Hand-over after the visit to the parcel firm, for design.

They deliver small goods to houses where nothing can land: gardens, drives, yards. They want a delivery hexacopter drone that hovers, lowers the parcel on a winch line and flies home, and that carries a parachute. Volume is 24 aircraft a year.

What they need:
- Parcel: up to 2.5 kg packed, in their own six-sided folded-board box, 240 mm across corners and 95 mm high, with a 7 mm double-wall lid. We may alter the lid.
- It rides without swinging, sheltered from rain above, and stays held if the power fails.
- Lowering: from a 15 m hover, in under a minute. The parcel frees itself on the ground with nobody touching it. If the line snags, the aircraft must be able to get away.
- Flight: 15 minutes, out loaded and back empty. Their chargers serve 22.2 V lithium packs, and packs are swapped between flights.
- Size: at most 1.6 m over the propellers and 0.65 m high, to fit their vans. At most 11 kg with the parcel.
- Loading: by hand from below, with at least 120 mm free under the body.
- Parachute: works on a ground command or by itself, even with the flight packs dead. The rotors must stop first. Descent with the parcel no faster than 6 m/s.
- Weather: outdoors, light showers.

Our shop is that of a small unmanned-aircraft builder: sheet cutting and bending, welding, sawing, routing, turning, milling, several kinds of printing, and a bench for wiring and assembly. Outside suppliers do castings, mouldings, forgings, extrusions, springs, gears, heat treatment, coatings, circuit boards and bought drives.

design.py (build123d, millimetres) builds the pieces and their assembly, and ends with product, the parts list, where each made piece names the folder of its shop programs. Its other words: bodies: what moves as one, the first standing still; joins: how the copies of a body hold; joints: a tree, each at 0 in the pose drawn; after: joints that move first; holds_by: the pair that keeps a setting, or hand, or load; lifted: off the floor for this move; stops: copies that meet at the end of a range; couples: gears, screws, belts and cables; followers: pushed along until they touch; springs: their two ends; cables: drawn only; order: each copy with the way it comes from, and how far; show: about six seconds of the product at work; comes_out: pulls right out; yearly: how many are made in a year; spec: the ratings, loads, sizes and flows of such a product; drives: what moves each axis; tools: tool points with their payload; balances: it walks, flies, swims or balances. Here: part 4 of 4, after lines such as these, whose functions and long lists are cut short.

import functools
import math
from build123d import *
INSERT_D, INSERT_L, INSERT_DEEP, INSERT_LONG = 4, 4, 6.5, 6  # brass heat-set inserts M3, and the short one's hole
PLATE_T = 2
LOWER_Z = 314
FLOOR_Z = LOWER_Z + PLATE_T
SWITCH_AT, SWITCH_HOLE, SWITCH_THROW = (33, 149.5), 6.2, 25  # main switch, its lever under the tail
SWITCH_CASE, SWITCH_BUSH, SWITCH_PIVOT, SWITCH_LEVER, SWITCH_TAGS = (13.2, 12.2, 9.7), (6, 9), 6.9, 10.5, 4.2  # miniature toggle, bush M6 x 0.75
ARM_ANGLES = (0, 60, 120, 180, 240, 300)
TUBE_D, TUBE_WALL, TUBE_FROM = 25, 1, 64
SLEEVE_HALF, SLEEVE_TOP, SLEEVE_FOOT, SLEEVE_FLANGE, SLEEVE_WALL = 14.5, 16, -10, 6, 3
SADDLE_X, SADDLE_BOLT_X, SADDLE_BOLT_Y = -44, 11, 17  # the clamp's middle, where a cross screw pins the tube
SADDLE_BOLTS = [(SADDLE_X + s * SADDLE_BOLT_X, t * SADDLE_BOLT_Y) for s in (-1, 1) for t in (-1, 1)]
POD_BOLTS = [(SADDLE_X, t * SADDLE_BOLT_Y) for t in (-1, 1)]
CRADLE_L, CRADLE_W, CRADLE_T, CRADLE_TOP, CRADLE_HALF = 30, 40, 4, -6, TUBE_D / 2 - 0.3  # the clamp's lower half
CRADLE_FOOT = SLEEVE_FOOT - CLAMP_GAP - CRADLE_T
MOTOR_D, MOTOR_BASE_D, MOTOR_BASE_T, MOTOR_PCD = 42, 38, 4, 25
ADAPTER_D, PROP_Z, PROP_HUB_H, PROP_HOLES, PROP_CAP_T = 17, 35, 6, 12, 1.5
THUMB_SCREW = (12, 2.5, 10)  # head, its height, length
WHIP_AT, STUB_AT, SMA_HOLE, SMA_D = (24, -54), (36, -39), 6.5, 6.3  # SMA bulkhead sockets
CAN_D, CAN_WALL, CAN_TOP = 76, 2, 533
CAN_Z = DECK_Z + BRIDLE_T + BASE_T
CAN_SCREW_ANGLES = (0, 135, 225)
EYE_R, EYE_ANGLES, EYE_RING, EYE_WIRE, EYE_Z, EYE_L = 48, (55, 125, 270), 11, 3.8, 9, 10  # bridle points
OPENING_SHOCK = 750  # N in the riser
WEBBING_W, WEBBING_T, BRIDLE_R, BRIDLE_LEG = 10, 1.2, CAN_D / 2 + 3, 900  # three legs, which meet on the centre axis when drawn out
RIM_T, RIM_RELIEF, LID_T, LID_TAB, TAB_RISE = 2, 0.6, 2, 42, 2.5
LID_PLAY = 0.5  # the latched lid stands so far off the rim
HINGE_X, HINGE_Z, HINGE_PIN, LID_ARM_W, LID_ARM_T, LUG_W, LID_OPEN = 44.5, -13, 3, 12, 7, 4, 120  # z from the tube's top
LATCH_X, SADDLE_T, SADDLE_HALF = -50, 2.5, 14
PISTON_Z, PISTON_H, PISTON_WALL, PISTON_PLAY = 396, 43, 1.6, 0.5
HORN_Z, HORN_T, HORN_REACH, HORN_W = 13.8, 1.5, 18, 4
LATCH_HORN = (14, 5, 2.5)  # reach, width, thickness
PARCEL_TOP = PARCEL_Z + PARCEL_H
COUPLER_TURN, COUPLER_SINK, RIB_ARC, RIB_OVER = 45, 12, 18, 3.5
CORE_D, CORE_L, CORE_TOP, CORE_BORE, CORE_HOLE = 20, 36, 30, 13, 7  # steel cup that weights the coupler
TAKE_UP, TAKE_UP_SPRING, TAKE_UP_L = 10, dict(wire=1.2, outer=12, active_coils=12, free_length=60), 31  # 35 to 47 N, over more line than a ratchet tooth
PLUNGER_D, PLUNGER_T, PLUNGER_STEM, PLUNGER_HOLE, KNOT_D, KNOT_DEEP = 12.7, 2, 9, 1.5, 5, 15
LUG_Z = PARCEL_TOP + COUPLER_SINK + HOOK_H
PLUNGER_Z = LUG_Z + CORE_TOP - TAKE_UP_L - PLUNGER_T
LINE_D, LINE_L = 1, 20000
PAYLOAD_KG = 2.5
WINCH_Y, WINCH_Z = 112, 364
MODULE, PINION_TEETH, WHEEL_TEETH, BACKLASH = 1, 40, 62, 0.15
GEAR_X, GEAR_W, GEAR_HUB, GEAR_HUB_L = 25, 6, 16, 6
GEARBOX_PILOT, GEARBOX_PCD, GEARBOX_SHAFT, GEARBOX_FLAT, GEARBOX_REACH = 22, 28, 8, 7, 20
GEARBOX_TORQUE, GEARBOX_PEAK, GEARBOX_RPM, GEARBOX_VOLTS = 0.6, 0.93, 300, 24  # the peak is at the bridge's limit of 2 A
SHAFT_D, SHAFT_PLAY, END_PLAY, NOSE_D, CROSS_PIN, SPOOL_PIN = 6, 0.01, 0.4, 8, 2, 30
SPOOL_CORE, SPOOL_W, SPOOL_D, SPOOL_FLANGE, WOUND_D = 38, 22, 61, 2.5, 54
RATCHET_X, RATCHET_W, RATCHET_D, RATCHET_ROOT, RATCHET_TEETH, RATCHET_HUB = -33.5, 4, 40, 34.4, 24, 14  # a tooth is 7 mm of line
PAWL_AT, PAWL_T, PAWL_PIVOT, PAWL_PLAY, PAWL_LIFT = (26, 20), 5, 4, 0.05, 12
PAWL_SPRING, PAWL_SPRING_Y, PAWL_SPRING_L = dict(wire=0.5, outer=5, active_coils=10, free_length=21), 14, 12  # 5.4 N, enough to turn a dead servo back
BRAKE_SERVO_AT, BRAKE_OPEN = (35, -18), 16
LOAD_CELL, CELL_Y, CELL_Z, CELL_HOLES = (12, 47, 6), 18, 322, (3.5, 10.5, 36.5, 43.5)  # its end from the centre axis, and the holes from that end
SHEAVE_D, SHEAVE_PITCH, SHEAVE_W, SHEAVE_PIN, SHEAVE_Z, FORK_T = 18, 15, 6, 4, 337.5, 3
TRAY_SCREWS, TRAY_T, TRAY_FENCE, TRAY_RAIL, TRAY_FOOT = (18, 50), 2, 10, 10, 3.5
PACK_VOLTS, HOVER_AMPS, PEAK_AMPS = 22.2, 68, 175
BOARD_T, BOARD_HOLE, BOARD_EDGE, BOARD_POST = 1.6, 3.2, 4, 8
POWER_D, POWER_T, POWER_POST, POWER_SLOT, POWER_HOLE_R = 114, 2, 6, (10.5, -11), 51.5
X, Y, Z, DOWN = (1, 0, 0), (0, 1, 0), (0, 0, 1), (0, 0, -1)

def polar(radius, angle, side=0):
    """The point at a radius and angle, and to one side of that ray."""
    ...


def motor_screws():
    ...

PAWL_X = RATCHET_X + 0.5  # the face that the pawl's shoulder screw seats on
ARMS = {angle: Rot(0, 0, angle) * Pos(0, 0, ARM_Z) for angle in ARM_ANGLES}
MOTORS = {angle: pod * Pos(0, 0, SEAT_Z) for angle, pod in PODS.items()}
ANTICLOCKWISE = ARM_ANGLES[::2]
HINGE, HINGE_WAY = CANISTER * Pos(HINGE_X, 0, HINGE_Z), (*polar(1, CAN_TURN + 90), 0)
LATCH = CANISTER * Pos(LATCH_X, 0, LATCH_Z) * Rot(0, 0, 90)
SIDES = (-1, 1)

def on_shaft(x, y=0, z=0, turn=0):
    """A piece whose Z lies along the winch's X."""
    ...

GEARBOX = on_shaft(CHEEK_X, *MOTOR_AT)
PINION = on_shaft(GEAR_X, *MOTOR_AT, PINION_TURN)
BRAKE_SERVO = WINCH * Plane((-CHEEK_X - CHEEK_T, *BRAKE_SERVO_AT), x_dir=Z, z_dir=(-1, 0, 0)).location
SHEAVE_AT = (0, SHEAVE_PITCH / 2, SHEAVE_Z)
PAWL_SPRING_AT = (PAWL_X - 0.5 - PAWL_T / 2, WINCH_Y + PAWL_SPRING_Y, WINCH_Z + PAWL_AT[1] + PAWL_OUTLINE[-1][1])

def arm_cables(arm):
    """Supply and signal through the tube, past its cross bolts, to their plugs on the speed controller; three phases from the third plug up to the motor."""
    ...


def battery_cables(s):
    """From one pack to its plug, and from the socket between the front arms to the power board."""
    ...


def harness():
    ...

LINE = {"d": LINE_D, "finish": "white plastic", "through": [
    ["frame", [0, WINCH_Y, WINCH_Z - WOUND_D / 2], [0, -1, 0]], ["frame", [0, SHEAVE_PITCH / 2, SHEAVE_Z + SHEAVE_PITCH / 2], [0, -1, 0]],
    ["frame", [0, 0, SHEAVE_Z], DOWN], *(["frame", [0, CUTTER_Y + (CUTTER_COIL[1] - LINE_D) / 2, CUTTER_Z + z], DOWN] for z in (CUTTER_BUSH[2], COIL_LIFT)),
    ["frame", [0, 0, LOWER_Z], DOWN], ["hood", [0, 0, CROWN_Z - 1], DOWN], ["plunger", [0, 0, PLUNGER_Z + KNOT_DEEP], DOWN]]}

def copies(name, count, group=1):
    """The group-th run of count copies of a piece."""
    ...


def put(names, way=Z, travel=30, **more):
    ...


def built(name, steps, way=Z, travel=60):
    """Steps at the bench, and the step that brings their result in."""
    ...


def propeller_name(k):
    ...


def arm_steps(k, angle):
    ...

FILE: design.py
def assembly_order():
    left, back, lean = (-1, 0, 0), Y, 12 * math.tan(math.radians(SWITCH_THROW / 2))
    deck = [put("Top plate-1"), put(copies("Board standoff", 8), DOWN), put([*copies("Tray nut", 8), *copies("Launcher nut", 3), *copies("Eye nut", 3)], DOWN),
            put(copies("Damper", 4)), put(copies("Grommet", 2))]
    outward = [(*polar(1, angle), 0) for angle in CAN_SCREW_ANGLES]
    launcher = [put("Canister base-1"), *(put(f"Canister insert-{k + 1}", way) for k, way in enumerate(outward)), put("Launch spring-1", Z, 50), put("Launch cup-1"),
                put("Canister tube-1", Z, 120), *(put(f"Canister screw, nylon patch-{k + 1}", way) for k, way in enumerate(outward)),
                *built("aerials", [put("Aerial bracket-1"), put(["Whip aerial-1", "Stub aerial-1"]), put(copies("Aerial nut", 2), DOWN)], Z, 150), put("Canister rim-1", Z, 50), put("Canopy-1", Z, 170),
                put("Canister lid-1"), put("Glide pad-1"), put(copies("Glide screw", 2)), put("Hinge spring pin-1", HINGE_WAY), put("Safety pin-1", -Vector(HINGE_WAY), 35),
                put(["Latch servo-1", "Latch servo output-1"], Z, 40), put(copies("Latch servo screw", 2)), put("Latch horn-1"), put("Horn screw, thread lock-1")]
    winch = [put("Winch frame-1"), put(copies("Winch insert", 4), DOWN), put("Pawl insert-1", left), put("Overload insert-1"),
             *(put([f"Spool bearing outer ring-{k}", f"Spool bearing inner ring-{k}"], way) for k, way in ((1, left), (2, X))),
             put("Spool-1", (0, 0.6, 0.8), 90), put("Spool shaft-1", X, 90), put("Spool spring pin-1", back, 60), {"put": ["Wound line-1"], "in_place": "wound"},
             put("Gear wheel-1", X), put("Ratchet-1", left), put(["Wheel spring pin-1", "Ratchet spring pin-1"], back, 25),
             put(["Winch gearbox-1", "Winch motor-1", "Gearbox shaft-1"], left, 70), put(copies("Gearbox screw, thread lock", 4), X), put("Pinion-1", X),
             put("Set screw, thread lock-1", tuple(Plane(PINION).x_dir), 10), put(["Brake servo-1", "Brake servo output-1"], left), put(copies("Servo screw", 2), left), put("Brake horn-1", left), put("Horn screw, thread lock-2", left),
             put("Pawl spring-1", DOWN, 6, path=[[0, 0, -5.5], [-20, 0, 0]]), put("Pawl-1", left), put("Pawl pivot, thread lock-1", left),
             put("Cutter bush-1"), put("Cutter coil-1"), put("Load cell-1"), put(copies("Gauge screw, thread lock", 2), DOWN), put("Overload screw, thread lock-1", DOWN),
             *built("sheave", [put("Sheave fork-1"), put("Sheave-1", (0, 0.6, 0.8)), put("Sheave axle-1", X), put("Sheave nut, thread lock-1", left)], Z, 20), put(copies("Fork screw, thread lock", 2), Z, 12)]
    seat = [put("Hood seat-1"), put(copies("Housing insert", 4), DOWN), put("Line eyelet-1"), put("Home switch-1", left, 20)]
    load = [put("Parcel-1"), *built("parcel top", [put("Parcel socket-1"), put("Parcel lid-1", Z, 45)]),
            {"group": "coupler", "steps": [put("Coupler weight-1"), put("Line plunger-1", Z, 40), put("Line spring-1", Z, 40), put("Coupler-1", Z, 45)]},
            {"put": ["@coupler"], "path": [[0, 0, -COUPLER_SINK], [0, 0, 60]], "lead": 360 * COUPLER_SINK / COUPLER_TURN, "at": [0, 0, LUG_Z]},
            *built("hood", [put("Hood-1"), put("Home magnet-1"), put(copies("Parcel pad", 3), DOWN, 120)], Z, 180)]
    # The power board goes in with its leads, their plugs and the two pack sockets soldered on at the bench
    return [put("Lower plate-1"), put(copies("Power standoff", 4), DOWN), put(copies("Seat nut", 4)), put("Power board-1"), put(copies("Power board screw, thread lock", 4)),
            put(copies("Root clamp", 12)), *(step for k, angle in enumerate(ARM_ANGLES, 1) for step in built(f"arm {k}", arm_steps(k, angle), Z, 40)),
            put(copies("Root clamp", 12, 2)), *built("deck", deck), put("Bridle plate-1"),
            put([*copies("Hub bolt", 22), *copies("Bridle plate bolt", 8)], Z, 50), put(copies("Hub nut", 30), DOWN),
            put(copies("XT90 socket", 2), (0, -1, 0)), put(copies("Socket screw", 4)), put(copies("Socket nut", 4), DOWN),
            put(copies("Battery tray", 2)), put(copies("Tray screw, thread lock", 8)),
            put(copies("Bridle eye", 3), Z, 20), *built("launcher", launcher), put(copies("Launcher screw, thread lock", 3), Z, 15),
            *built("winch", winch, back, 180), put(copies("Winch screw, thread lock", 4), DOWN),
            {"put": ["Main switch-1", "Main switch lever-1"], "path": [[0, 0, SWITCH_BUSH[1]], [lean, 0, 12]]}, {"put": ["Switch nut-1"], "path": [[0, 0, PLATE_T - SWITCH_BUSH[1]], [-lean, 0, -12]]},
            put(["Safety board-1", "Winch board-1"]), put(copies("Board screw, thread lock", 8), Z, 10), put("Damper plate-1"),
            put(["Flight controller-1", "Telemetry radio-1", "Trigger receiver-1", "Safety cell-1"]),
            *built("seat", seat, DOWN), put(copies("Seat washer", 4), DOWN, 40), put(copies("Seat screw, thread lock", 4), DOWN, 40),
            *built("housing", [put("Parcel housing-1"), put(["Rangefinder-1", "Camera-1"], DOWN, 40)], DOWN),
            put(copies("Housing washer", 4), DOWN), put(copies("Housing screw, thread lock", 4), DOWN),
            *({"put": [f"Flight battery-{k}"], "path": [[0, 0, TRAY_FENCE + 1], [s * 100, 0, 0]]} for k, s in enumerate(SIDES, 1)),
            {"put": [*copies("Strap", 4), "Short strap-1"], "in_place": "threaded"}, {"put": ["Cable tie-1"], "in_place": "tied"}, put(copies("XT90 plug", 2)),
            *built("cover", [put("Cover-1"), put(copies("Cover insert", 4), DOWN), put("Roof seal-1", DOWN, 110)], Z, 240),
            put(copies("Cover spring washer", 4), DOWN), put(copies("Cover thumb screw", 4), DOWN),
            put([propeller_name(k) for k in range(1, 7)]), put(copies("Hub cap plate", 6)), put(copies("Cap screw, thread lock", 12)),
            *built("load", load, DOWN, 180)]


# ---------------------------------------------------------------- the product

def made(folder, material, finish, **more):
    return {"folder": folder, "material": material, "finish": finish, **more}


def bought(name, material, finish, grams, **more):
    return {"bought": name, "material": material, "finish": finish, "grams": grams, **more}


def thread(start, end, d=3, pitch=0.5, male=False):
    return {"male": male, "d": d, "pitch": pitch, "from": list(start), "to": list(end)}


def screws(length, *names, finish="blackened steel"):
    return {name: {"bought": f"ISO7380 M3x{length}", "finish": finish} for name in names}


def rotor(k):
    return [f"Motor magnet ring-{k}", f"Motor bell-{k}", f"Motor circlip-{k}", f"Motor adapter-{k}", propeller_name(k), f"Hub cap plate-{k}", *copies("Cap screw, thread lock", 2, k)]


def joined(how, *pairs):
    return [[*pair, how] for pair in pairs]


def each(name, count, hosts):
    """Runs of count copies, each run on its host."""
    return [(copy, host) for k, host in enumerate(hosts, 1) for copy in copies(name, count, k)]


def show():
    moves = [(0.6, {}), (0.3, {"brake": BRAKE_OPEN}), (1.5, {"spool": DROP / LINE_A_DEGREE, "sheave": math.degrees(2 * DROP / SHEAVE_PITCH)}), (0.3, {"coupler": COUPLER_TURN}),
             (1.5, {"spool": 0, "sheave": 0, "parcel": DROP}), (0.3, {"brake": 0})]
    steps, spin = [], 0
    for seconds, move in moves:
        spin += round(1200 * seconds)
        steps.append({"move": {**move, **{f"rotor {k}": spin for k in range(1, 7)}}, "seconds": seconds, "steady": True})
    return [*steps, {"move": {"latch": 90}, "seconds": 0.4}, {"move": {"lid": LID_OPEN}, "seconds": 0.5}, {"move": {"launch": LAUNCH_STROKE}, "seconds": 0.6}]


LAMINATE, NYLON, BLACK, WHITE = "phenolic laminate", "PA12", "black plastic", "white paint"
OUTRUNNER = "brushless outrunner motor 3515, 450 KV, 650 W, shaft 4"
GEAR_MOTOR = "planetary gear motor 36 mm, 24 V, 19:1, 300 rpm, 0.6 N m, magnetic encoder"
SERVOS = {"Latch": ("digital mini servo 29 x 13, steel gears, two ball bearings, potentiometer, 4.5 to 6 V, 0.35 N m at 4.8 V", 21),
          "Brake": ("digital micro servo 23 x 12, metal gears, potentiometer, 3.5 to 6 V, 0.18 N m at 4.8 V", 12)}
TOGGLE = "miniature toggle switch, two-pole changeover, sealed, bush M6, 28 V 5 A"
BOX = "six-sided parcel box of folded board, 240 x 95, double-wall lid"
MOUNT_THREADS = [*(thread((*spot, SLEEVE_FOOT), (*spot, SLEEVE_FOOT + SLEEVE_FLANGE)) for spot in SADDLE_BOLTS), thread((SADDLE_X, 0, TUBE_D / 2), (SADDLE_X, 0, SLEEVE_TOP))]
GEAR_RATIO = WHEEL_TEETH / PINION_TEETH
LINE_A_DEGREE = math.radians(1) * WOUND_D / 2
DROP = 750
LAUNCH_STROKE = CAN_TOP + RIM_T + 10 - PISTON_Z  # until the cup is out; the spring still pushes there
LID_PRESSED = -round(math.degrees(LID_PLAY / (HINGE_X + CAN_D / 2 + SADDLE_T)), 2)

product = {
    "name": "Delivery hexacopter drone with tether winch",
    "yearly": 24,
    "pieces": {
        "Lower plate": made("lower_plate", "G10 laminate", BLACK),
        "Top plate": made("top_plate", "G10 laminate", BLACK),
        "Damper plate": made("damper_plate", LAMINATE, BLACK),
        "Leg plate": made("leg_plate", "G10 laminate", BLACK),
        "Arm tube": made("arm_tube", LAMINATE, BLACK),
        "Root clamp": made("root_clamp", "aluminium 6061-T6", "black anodised"),
        "Motor mount": made("motor_mount", "aluminium 6061-T6", "black anodised", threads=MOUNT_THREADS),
        "Front motor mount": made("motor_mount", "aluminium 6061-T6", "blue anodised", threads=MOUNT_THREADS),
        "Motor clamp": made("motor_clamp", "aluminium 6061-T6", "black anodised", threads=[thread((*spot, CRADLE_FOOT), (*spot, CRADLE_FOOT + CRADLE_T)) for spot in POD_BOLTS]),
        "Bridle plate": made("bridle_plate", "aluminium 7075-T6", "black anodised"),
        "Coupler weight": made("coupler_weight", "stainless steel 303", "stainless steel"),
        "Line plunger": made("line_plunger", "brass C360", "brass"),
        "Glide pad": made("glide_pad", "PTFE", BLACK),
        "Leg spacer": made("leg_spacer", "aluminium 6061-T6", "red anodised"),
        "Foot": made("foot", "rubber EPDM", "black rubber"),
        **{name: made(name.lower().replace(" ", "_"), NYLON, BLACK) for name in (
            "Pod", "Leg bracket", "Leg cap", "Mast collar", "Battery tray", "Canister base", "Canister rim", "Canister lid", "Winch frame", "Sheave fork", "Hood seat", "Aerial bracket")},
        **{name: made(name.lower().replace(" ", "_"), NYLON, "white plastic") for name in ("Launch cup", "Hood", "Coupler", "Parcel socket")},
        "Cover": made("cover", NYLON, WHITE),
        "Parcel housing": made("parcel_housing", NYLON, WHITE),
        "Canister tube": made("canister_tube", "PC", "#e8140f plastic"),
        "Launch spring": made("launch_spring", "stainless steel 304", "stainless steel"),
        "Pawl spring": made("pawl_spring", "stainless steel 304", "stainless steel"),
        "Line spring": made("line_spring", "stainless steel 304", "stainless steel"),
        "Spool": made("spool", "acetal (POM)", BLACK),
        "Sheave": made("sheave", "brass C360", "brass"),
        "Gear wheel": made("gear_wheel", "acetal (POM)", "white plastic"),
        "Pinion": made("pinion", "aluminium 7075-T6", "aluminium", threads=[thread((GEAR_HUB / 2, 0, GEAR_W + GEAR_HUB_L / 2), (GEARBOX_SHAFT / 2, 0, GEAR_W + GEAR_HUB_L / 2))]),
        "Spool shaft": made("spool_shaft", "stainless steel 303", "stainless steel"),
        "Ratchet": made("ratchet", "stainless steel 420", "stainless steel"),
        "Pawl": made("pawl", "stainless steel 420", "stainless steel"),
        "Parcel pad": made("parcel_pad", "foam", "dark grey foam"),
        "Roof seal": made("roof_seal", "foam", "white foam"),  # closed-cell
        "Power board": made("power_board", "FR4", "green"),
        "Safety board": made("safety_board", "FR4", "green"),
        "Winch board": made("winch_board", "FR4", "green"),
        "Motor base": bought(OUTRUNNER, "aluminium", "aluminium", 14, threads=[thread((*spot, 0), (*spot, MOTOR_BASE_T)) for spot in motor_screws()]),
        "Motor bearing": bought(OUTRUNNER, "steel", "steel", 1.7),
        "Motor stator": bought(OUTRUNNER, "copper on silicon steel", "copper", 68),
        "Motor magnet ring": bought(OUTRUNNER, "steel and neodymium", "blackened steel", 36),
        "Motor bell": bought(OUTRUNNER, "aluminium and steel", "aluminium", 11),
        "Motor circlip": bought(OUTRUNNER, "spring steel", "blackened steel", 0.1),
        "Motor adapter": bought(OUTRUNNER, "aluminium", "black anodised", 5, threads=[thread((s * PROP_HOLES / 2, 0, PROP_Z), (s * PROP_HOLES / 2, 0, PROP_Z - 6)) for s in SIDES]),
        "Propeller CCW": bought("carbon propeller 15 x 5.5, anticlockwise", "carbon fibre", BLACK, 21),
        "Propeller CW": bought("carbon propeller 15 x 5.5, clockwise", "carbon fibre", BLACK, 21),
        "Hub cap plate": bought("clamp plate for a 12 mm two-screw hub, 19 x 1.5", "aluminium", "black anodised", 1),
        "Speed controller": bought("brushless speed controller 40 A, 25 V, opto-isolated, with XT30, MR30 and signal plugs", "circuit board in heat shrink", BLACK, 30),
        "Flight battery": bought("lithium polymer battery 22.2 V 8 Ah, with balance lead, protection and thermistor", "lithium polymer", "dark grey plastic", 1000),
        "Safety cell": bought("lithium pouch cell 3.7 V 2.5 Ah, with protection and thermistor", "lithium polymer", "aluminium", 44),
        "Strap": bought("hook-and-loop strap 20 x 300", "fabric", "black fabric", 5),
        "Short strap": bought("hook-and-loop strap 20 x 130", "fabric", "black fabric", 2),
        "XT90 socket": bought("XT90 panel socket, 90 A", "PA6 and brass", "yellow plastic", 9),
        "XT90 plug": bought("XT90 anti-spark plug, 90 A", "PA6 and brass", "yellow plastic", 8),
        "Flight controller": bought("flight controller with gyroscopes, accelerometers and barometer, 5 V 2 W", "ABS", BLACK, 38),
        "Damper": bought("hollow silicone damping ball 10 x 10 for 5 mm holes, 0.6 N/mm", "silicone", "black rubber", 0.55, flexible=True),
        "Main switch": bought(TOGGLE, "PA6 and brass", "nickel", 5, threads=[thread((0, 0, 0), (0, 0, SWITCH_BUSH[1]), SWITCH_BUSH[0], 0.75, True)]),
        "Main switch lever": bought(TOGGLE, "brass", "nickel", 0.8),
        "Switch nut": bought("panel nut M6 x 0.75", "brass", "nickel", 0.45, threads=[thread((0, 0, 0), (0, 0, 2), SWITCH_BUSH[0], 0.75)]),
        "Safety pin": bought("detent pin 3 x 30 with spring ball and ring, stainless", "stainless steel 304", "stainless steel", 1.9),
        "Telemetry radio": bought("telemetry radio 915 MHz, 5 V 1 W", "ABS", "grey plastic", 15),
        "Trigger receiver": bought("radio receiver 2.4 GHz, 5 V", "ABS", BLACK, 3),
        "Satellite receiver": bought("satellite receiver with compass, 5 V", "ABS", "#1d6fa8 plastic", 14),
        "Mast": bought("carbon rod 3", "carbon fibre", BLACK, 1),
        "Whip aerial": bought("rubber whip aerial 915 MHz on SMA bulkhead socket", "TPE and brass", "black rubber", 12, threads=[thread((0, 0, 0), (0, 0, -7), SMA_D, 0.7, True)]),
        "Stub aerial": bought("rubber stub aerial 2.4 GHz on SMA bulkhead socket", "TPE and brass", "black rubber", 6, threads=[thread((0, 0, 0), (0, 0, -7), SMA_D, 0.7, True)]),
        "Aerial nut": bought("SMA nut 1/4-36", "brass", "brass", 0.4, threads=[thread((0, 0, 0), (0, 0, 2), SMA_D, 0.7)]),
        "Rangefinder": bought("laser rangefinder 40 m, 5 V", "ABS", BLACK, 10),
        "Camera": bought("camera with video transmitter, 5 V 1 W", "ABS", BLACK, 10),
        "Canopy": bought(f"parachute canopy 2.1 m with lines and a bridle of three {BRIDLE_LEG} mm legs, packed", "fabric", "red fabric", 185),
        "Bridle eye": bought(f"eye bolt M4 x {EYE_L}, stainless, nylon patch", "stainless steel 304", "stainless steel", 5, threads=[thread((0, 0, 0), (0, 0, -EYE_L), 4, 0.7, True)]),
        "Grommet": bought("rubber grommet for a 12 mm hole, 12 x 8, 2 mm panel", "rubber", "black rubber", 0.95, flexible=True),
        "Cable tie": bought("cable tie 2.5 x 160, black nylon, 80 N", "PA6", BLACK, 0.3, flexible=True),
        **{f"{name} servo": bought(servo, "PA6-GF30", BLACK, grams) for name, (servo, grams) in SERVOS.items()},
        **{f"{name} servo output": bought(SERVOS[name][0], metal, metal, 1, threads=[thread((0, 0, HORN_Z), (0, 0, HORN_Z - 4), 2, 0.4)]) for name, metal in (("Latch", "steel"), ("Brake", "brass"))},
        **{f"{name} horn": bought(f"aluminium arm {reach} mm for a 4.8 spline of 21 teeth", "aluminium", "black anodised", 0.6) for name, reach in (("Latch", LATCH_HORN[0]), ("Brake", HORN_REACH))},
        "Winch gearbox": bought(GEAR_MOTOR, "steel and zinc", "steel", 152, threads=[thread((*polar(GEARBOX_PCD / 2, angle), 0), (*polar(GEARBOX_PCD / 2, angle), -7)) for angle in (45, 135, 225, 315)]),
        "Winch motor": bought(GEAR_MOTOR, "zinc steel", "zinc steel", 220),
        "Gearbox shaft": bought(GEAR_MOTOR, "steel C45", "steel", 11),
        "Spool bearing outer ring": {"bought": "BEARING 686"},
        "Spool bearing inner ring": {"bought": "BEARING 686"},
        "Wound line": bought("braided polyethylene line 1 mm, 21 m, 900 N", "braided cord", "white plastic", 13),
        **{name: bought(f"shoulder screw 4 x {length}, M3, 12.9", "alloy steel 12.9", "blackened steel", grams, threads=[thread((0, 0, -1.5), (0, 0, -7), male=True)])
           for name, length, grams in (("Pawl pivot, thread lock", 6, 1.7), ("Sheave axle", 10, 2.1))},
        "Load cell": bought("bar load cell 20 kg, 47 x 12 x 6", "aluminium", "aluminium", 8, threads=[thread((0, y, 0), (0, y, LOAD_CELL[2])) for y in CELL_HOLES]),
        "Cutter bush": bought("ceramic insulating bush 10 x 2.4 x 7", "ceramic", "white ceramic", 1.6),
        "Cutter coil": bought("nickel-chromium heating coil 3.3 ohm, wire 0.2, 5 V 7.5 W for 3 s", "nickel-chromium", "steel", 0.04),
        "Line eyelet": bought("ceramic line eyelet 6 x 2.4 x 8", "ceramic", "white ceramic", 0.7),
        "Home switch": bought("reed switch 4 x 15", "glass in ABS", BLACK, 0.6),
        "Home magnet": bought("ring magnet 12 x 6 x 3, magnetised along, neodymium", "neodymium", "nickel", 1.9),
        "Parcel": bought(BOX, "card", "#c9a56e card", 70),
        "Parcel lid": bought(BOX, "card", "#c9a56e card", 35),
        **screws(6, "Motor screw, thread lock", "Power board screw, thread lock", "Board screw, thread lock", "Pod screw, thread lock", "Canister screw, nylon patch"),
        **screws(8, "Tray screw, thread lock", "Winch screw, thread lock", "Fork screw, thread lock", "Gauge screw, thread lock", "Housing screw, thread lock"),
        **screws(10, "Saddle screw, thread lock", "Nose screw, thread lock", "Seat screw, thread lock", "Launcher screw, thread lock", "Socket screw", "Gearbox screw, thread lock"),
        **screws(12, "Cap screw, thread lock"), **screws(16, "Collar screw, thread lock"), **screws(22, "Spacer bolt"), **screws(30, "Cross screw, thread lock"),
        **screws(8, "Leg screw, thread lock", finish="stainless steel"), **screws(18, "Foot bolt", finish="stainless steel"), **screws(20, "Bracket screw, thread lock", finish="stainless steel"),
        "Cover thumb screw": bought("knurled thumb screw M3 x 10, low, head 12 x 2.5", "stainless steel 303", "blackened steel", 2.6, threads=[thread((0, 0, 0), (0, 0, -THUMB_SCREW[2]), male=True)]),
        "Cover spring washer": {"bought": "DIN137 M3"},
        **{f"{name} bolt": {"bought": "ISO4762 M3x40", "finish": "blackened steel"} for name in ("Hub", "Cross")},
        "Bridle plate bolt": {"bought": "ISO4762 M3x45", "finish": "blackened steel"},
        **{f"{name} nut": {"bought": "ISO10511 M3"} for name in ("Hub", "Leg", "Cross", "Socket")},
        **{f"{name} insert": {"bought": "INSERT M3x4"} for name in ("Bracket", "Leg", "Collar", "Canister", "Winch", "Housing", "Pod", "Overload")},
        **{f"{name} insert": {"bought": f"INSERT M3x{INSERT_LONG}"} for name in ("Pawl", "Cover")},
        "Eye nut": {"bought": "CLINCH M4"},
        "Sheave nut, thread lock": {"bought": "ISO4032 M3"},
        **{f"{name} washer": {"bought": "ISO7089 M3"} for name in ("Housing", "Seat")},
        **{f"{name} nut": {"bought": "CLINCH M3"} for name in ("Seat", "Tray", "Launcher")},
        "Power standoff": {"bought": f"STANDOFF M3x{POWER_POST}"},
        "Board standoff": {"bought": f"STANDOFF M3x{BOARD_POST}"},
        **{f"{name} screw": {"bought": "TAPPING 2x8"} for name in ("Servo", "Glide")},
        "Latch servo screw": {"bought": "TAPPING 2.9x9.5"},
        **{f"{name} screw, thread lock": {"bought": "ISO4026 M3x5"} for name in ("Set", "Overload")},
        **{f"{name} spring pin": bought(f"stainless spring pin, slotted, {d} x {length}", "stainless spring steel 301", "stainless steel", round(0.008 * d * length, 2))
           for name, d, length in (("Spool", CROSS_PIN, SPOOL_PIN), ("Wheel", CROSS_PIN, GEAR_HUB), ("Ratchet", CROSS_PIN, RATCHET_HUB), ("Hinge", HINGE_PIN, 20))},
        "Horn screw, thread lock": {"bought": "ISO7045 M2x5"},
    },
    "bodies": {
        "frame": [],
        **{f"rotor {k}": rotor(k) for k in range(1, 7)},
        "winch motor": ["Gearbox shaft-1", "Pinion-1", "Set screw, thread lock-1"],
        "spool": ["Spool shaft-1", "Spool-1", "Wound line-1", "Gear wheel-1", "Ratchet-1", "Spool spring pin-1", "Wheel spring pin-1", "Ratchet spring pin-1", *copies("Spool bearing inner ring", 2)],
        "sheave": ["Sheave-1"], "pawl": ["Pawl-1"], "brake horn": ["Brake servo output-1", "Brake horn-1", "Horn screw, thread lock-2"],
        "latch horn": ["Latch servo output-1", "Latch horn-1", "Horn screw, thread lock-1"],
        "lid": ["Canister lid-1", "Glide pad-1", *copies("Glide screw", 2)], "launch cup": ["Launch cup-1", "Canopy-1"],
        "hood": ["Hood-1", "Home magnet-1", *copies("Parcel pad", 3)], "coupler": ["Coupler-1", "Coupler weight-1", "Line spring-1"], "plunger": ["Line plunger-1"],
        "parcel": ["Parcel-1", "Parcel lid-1", "Parcel socket-1"], "switch lever": ["Main switch lever-1"],
    },
    "joins": [
        # Inserts are melted in, nuts and standoffs are the broaching kind for laminate, and plugs hold by their contacts
        *joined("press", *each("Bracket insert", 4, copies("Leg bracket", 4)), *each("Leg insert", 4, copies("Leg bracket", 4)),
                *each("Canister insert", 3, ["Canister base-1"]), *each("Winch insert", 4, ["Winch frame-1"]), *each("Housing insert", 4, ["Hood seat-1"]), *each("Cover insert", 4, ["Cover-1"]),
                ("Collar insert-1", "Mast collar-1"), ("Pawl insert-1", "Winch frame-1"), ("Overload insert-1", "Winch frame-1"), *each("Pod insert", 1, copies("Pod", 6)),
                *each("Launcher nut", 3, ["Top plate-1"]), *each("Eye nut", 3, ["Top plate-1"]),
                *each("Power standoff", 4, ["Lower plate-1"]), *each("Seat nut", 4, ["Lower plate-1"]), *each("Board standoff", 8, ["Top plate-1"]), *each("Tray nut", 8, ["Top plate-1"]),
                *each("Spool bearing outer ring", 2, ["Winch frame-1"]),
                *((pin, host) for pin, hub in (("Spool spring pin-1", "Spool-1"), ("Wheel spring pin-1", "Gear wheel-1"), ("Ratchet spring pin-1", "Ratchet-1")) for host in (hub, "Spool shaft-1")),
                ("Hinge spring pin-1", "Canister rim-1"), *each("XT90 plug", 1, copies("XT90 socket", 2))),
        ["Mast collar-1", "Arm tube-6", "clamp"],
        *joined("snap", ("Safety pin-1", "Canister rim-1"), *each("Damper", 4, ["Top plate-1"]), *each("Damper", 4, ["Damper plate-1"])),
        *joined("tie", *each("Strap", 2, copies("Flight battery", 2)), ("Short strap-1", "Safety cell-1"), ("Cable tie-1", "Arm tube-6")),
        # Foam tape under the electronics, high-temperature ceramic cement on the cutter's bush and its coil's two tails (none on the turns), hot melt on the parcel, epoxy elsewhere
        *joined("glue", *each("Speed controller", 1, copies("Pod", 6)), ("Flight controller-1", "Damper plate-1"), ("Telemetry radio-1", "Top plate-1"), ("Trigger receiver-1", "Top plate-1"),
                ("Rangefinder-1", "Parcel housing-1"), ("Camera-1", "Parcel housing-1"), ("Mast-1", "Mast collar-1"), ("Satellite receiver-1", "Mast-1"),
                ("Canister rim-1", "Canister tube-1"), ("Cutter bush-1", "Winch frame-1"), ("Cutter coil-1", "Cutter bush-1"), ("Line eyelet-1", "Hood seat-1"), ("Home switch-1", "Hood seat-1"),
                ("Home magnet-1", "Hood-1"), *each("Parcel pad", 3, ["Hood-1"]), ("Parcel socket-1", "Parcel lid-1"), ("Parcel lid-1", "Parcel-1"),
                ("Aerial bracket-1", "Canister tube-1"), ("Coupler weight-1", "Coupler-1"), ("Launch spring-1", "Canister base-1"), ("Roof seal-1", "Cover-1")),
        ["Wound line-1", "Spool-1", "linked"], ["Canopy-1", "Launch cup-1", "rests"],
    ],
    "joints": [
        *({"name": f"rotor {k}", "type": "hinge", "on": "frame", "moves": f"rotor {k}", "at": tuple(MOTORS[angle].position), "axis": Z if angle in ANTICLOCKWISE else DOWN}
          for k, angle in enumerate(ARM_ANGLES, 1)),
        {"name": "brake", "type": "hinge", "on": "frame", "moves": "brake horn", "at": tuple(BRAKE_SERVO.position), "axis": X, "range": [0, BRAKE_OPEN]},
        {"name": "pawl", "type": "hinge", "on": "frame", "moves": "pawl", "at": tuple(on_shaft(PAWL_X, *PAWL_AT).position), "axis": (-1, 0, 0), "range": [0, PAWL_LIFT]},
        {"name": "spool", "type": "hinge", "on": "frame", "moves": "spool", "at": (0, WINCH_Y, WINCH_Z), "axis": (-1, 0, 0), "range": [0, round(LINE_L / LINE_A_DEGREE)], "after": {"brake": BRAKE_OPEN}},
        {"name": "winch motor", "type": "hinge", "on": "frame", "moves": "winch motor", "at": tuple(GEARBOX.position), "axis": (-1, 0, 0)},
        {"name": "sheave", "type": "hinge", "on": "frame", "moves": "sheave", "at": SHEAVE_AT, "axis": X},
        # The line is knotted in the coupler's plunger and the hood rides on it; the parcel's slide is the coupler's rising from it
        {"name": "line", "type": "cord", "on": "frame", "moves": "hood", "at": (0, 0, LOWER_Z), "axis": DOWN, "range": [0, LINE_L], "lifted": True},
        {"name": "coupler", "type": "screw", "on": "hood", "moves": "coupler", "at": (0, 0, LUG_Z), "axis": DOWN, "pitch": 360 * COUPLER_SINK / COUPLER_TURN, "range": [0, COUPLER_TURN], "holds_by": "load"},
        {"name": "take-up", "type": "slide", "on": "coupler", "moves": "plunger", "at": (0, 0, PLUNGER_Z), "axis": Z, "range": [0, TAKE_UP]},
        {"name": "parcel", "type": "slide", "on": "hood", "moves": "parcel", "at": (0, 0, PARCEL_TOP), "axis": DOWN, "range": [0, DROP], "after": {"coupler": COUPLER_TURN},
         "comes_out": True, "lifted": True, "holds_by": ["Parcel socket-1", "Coupler-1"]},
        {"name": "latch", "type": "hinge", "on": "frame", "moves": "latch horn", "at": tuple(LATCH.position), "axis": Z, "range": [0, 90]},
        {"name": "lid", "type": "hinge", "on": "frame", "moves": "lid", "at": tuple(HINGE.position), "axis": HINGE_WAY, "range": [LID_PRESSED, LID_OPEN], "after": {"latch": 90},
         "holds_by": ["Latch horn-1", "Glide pad-1"]},
        {"name": "launch", "type": "slide", "on": "frame", "moves": "launch cup", "at": (0, 0, PISTON_Z), "axis": Z, "range": [0, LAUNCH_STROKE],
         "after": {"latch": 90, "lid": LID_OPEN}, "comes_out": True, "holds_by": ["Canopy-1", "Canister lid-1"]},
        {"name": "main switch", "type": "hinge", "on": "frame", "moves": "switch lever", "at": (*SWITCH_AT, FLOOR_Z - SWITCH_PIVOT), "axis": (0, -1, 0), "range": [0, SWITCH_THROW],
         "holds_by": ["Main switch-1", "Main switch lever-1"]},
    ],

    "stops": [
        {"joint": "lid", "at": LID_PRESSED, "between": ["Canister lid-1", "Canister rim-1"]},
        {"joint": "lid", "at": LID_OPEN, "between": ["Canister lid-1", "Canister rim-1"]},
        {"joint": "take-up", "at": 0, "between": ["Line plunger-1", "Coupler weight-1"]},
        {"joint": "take-up", "at": TAKE_UP, "between": ["Line plunger-1", "Coupler-1"]},
        {"joint": "parcel", "at": 0, "between": ["Parcel socket-1", "Coupler-1"]},
        {"joint": "coupler", "at": 0, "between": ["Coupler-1", "Hood-1"]},
        {"joint": "coupler", "at": COUPLER_TURN, "between": ["Coupler-1", "Parcel socket-1"]},
    ],
    "couples": [
        {"follows": "winch motor", "drive": "spool", "ratio": -GEAR_RATIO, "between": ["Pinion-1", "Gear wheel-1"]},
        {"follows": "line", "drive": "spool", "ratio": LINE_A_DEGREE, "drum": "Wound line-1"},  # at the full spool, whose radius falls from 27 to 19
    ],
    "followers": [{"joint": "pawl", "between": ["Pawl-1", "Brake horn-1"], "toward": -1}],
    "springs": [
        {"copy": "Pawl spring-1", "from": ["pawl", PAWL_SPRING_AT], "to": ["frame", (*PAWL_SPRING_AT[:2], PAWL_SPRING_AT[2] + PAWL_SPRING_L)]},
        {"copy": "Launch spring-1", "from": ["frame", (0, 0, CAN_Z)], "to": ["launch cup", (0, 0, PISTON_Z)]},
        {"copy": "Line spring-1", "from": ["plunger", (0, 0, PLUNGER_Z + PLUNGER_T)], "to": ["coupler", (0, 0, LUG_Z + CORE_TOP)]},
    ],
    "drives": [
        *({"joint": f"rotor {k}", "by": [f"Motor stator-{k}", f"Motor magnet ring-{k}"], "rated": 0.4, "peak": 0.65, "speed": 8200 * 6} for k in range(1, 7)),
        {"joint": "spool", "by": ["Winch gearbox-1", "Gearbox shaft-1"], "rated": round(GEARBOX_TORQUE * GEAR_RATIO * 0.97, 2), "peak": round(GEARBOX_PEAK * GEAR_RATIO * 0.97, 2),
         "speed": round(GEARBOX_RPM * 6 / GEAR_RATIO * PACK_VOLTS / GEARBOX_VOLTS), "brake": True},  # the pawl; the motor takes the load before it is lifted
        {"joint": "brake", "by": ["Brake servo-1", "Brake servo output-1"], "rated": 0.06, "peak": 0.18, "speed": 600},
        {"joint": "latch", "by": ["Latch servo-1", "Latch servo output-1"], "rated": 0.12, "peak": 0.35, "speed": 400},
    ],
    "tools": [{"on": "Coupler-1", "at": (0, 0, LUG_Z), "payload_kg": PAYLOAD_KG}],
    "balances": True,
    # Rails
    #   22.2 V, 68 A in hover with the parcel, 175 A peak: two packs, XT90, 10 AWG, power board (shunt; the motors' return runs through the cut-off)
    #   22.2 V, 3 A, fused: power board to winch board, for the winch motor
    #   5 V, 2 A: the winch board's converter, for its controller, encoder, load cell and brake servo, and through a fuse of its own the cutter
    #   5 V, 3 A, fused: the power board's converter, for flight controller, radio, satellite receiver, rangefinder and camera, the motor signals' selectors, and the safety cell's charger
    #   5.1 V, 1 A: the safety cell through a step-up converter, or the 5 V above, whichever lives, for the safety processor, the trigger receiver and, on a fuse of its own, the latch servo
    # Loads and inputs
    #   Rotor motors: 40 A controllers in the pods; two 16 AWG leads (XT30) and a signal pair through each tube, three phases (MR30) up to the stator
    #   Motor signals: flight controller, ribbon, the safety board's selector, ribbon, power board; the same ribbon works the cut-off. A dead safety processor leaves them through
    #   Main switch: one four-core lead to the safety board. Off, it opens the cut-off, stops the power board's 5 V and parts the safety cell; a broken lead leaves the aircraft on
    #   Winch motor and its encoder: bridge and counter on the winch board, one six-core lead
    #   Brake servo, load cell, home switch and cutter coil: one lead each to the winch board, which talks to the flight controller
    #   Latch servo and trigger receiver: one lead each to the safety board; the stop button is on the ground unit
    #   Satellite receiver, telemetry radio, rangefinder and camera: one lead each to the flight controller
    "cables": [LINE, *(lead for arm in ARMS.values() for lead in arm_cables(arm)), *battery_cables(-1), *battery_cables(1), *harness()],
    "order": assembly_order(),
    "show": show(),
    # The cutter's coil glows for three seconds, not for good
    "spec": {"grams": 7600, "volts": PACK_VOLTS, "watts": 1230, "run_hours": 0.25, "use": "aircraft, outdoor", "rpm": 6000, "hot": {"Cutter coil-1": 700},
             "loads": [{"on": f"Bridle eye-{k}", "newtons": OPENING_SHOCK / 2, "way": Z} for k in (1, 2, 3)]},
}
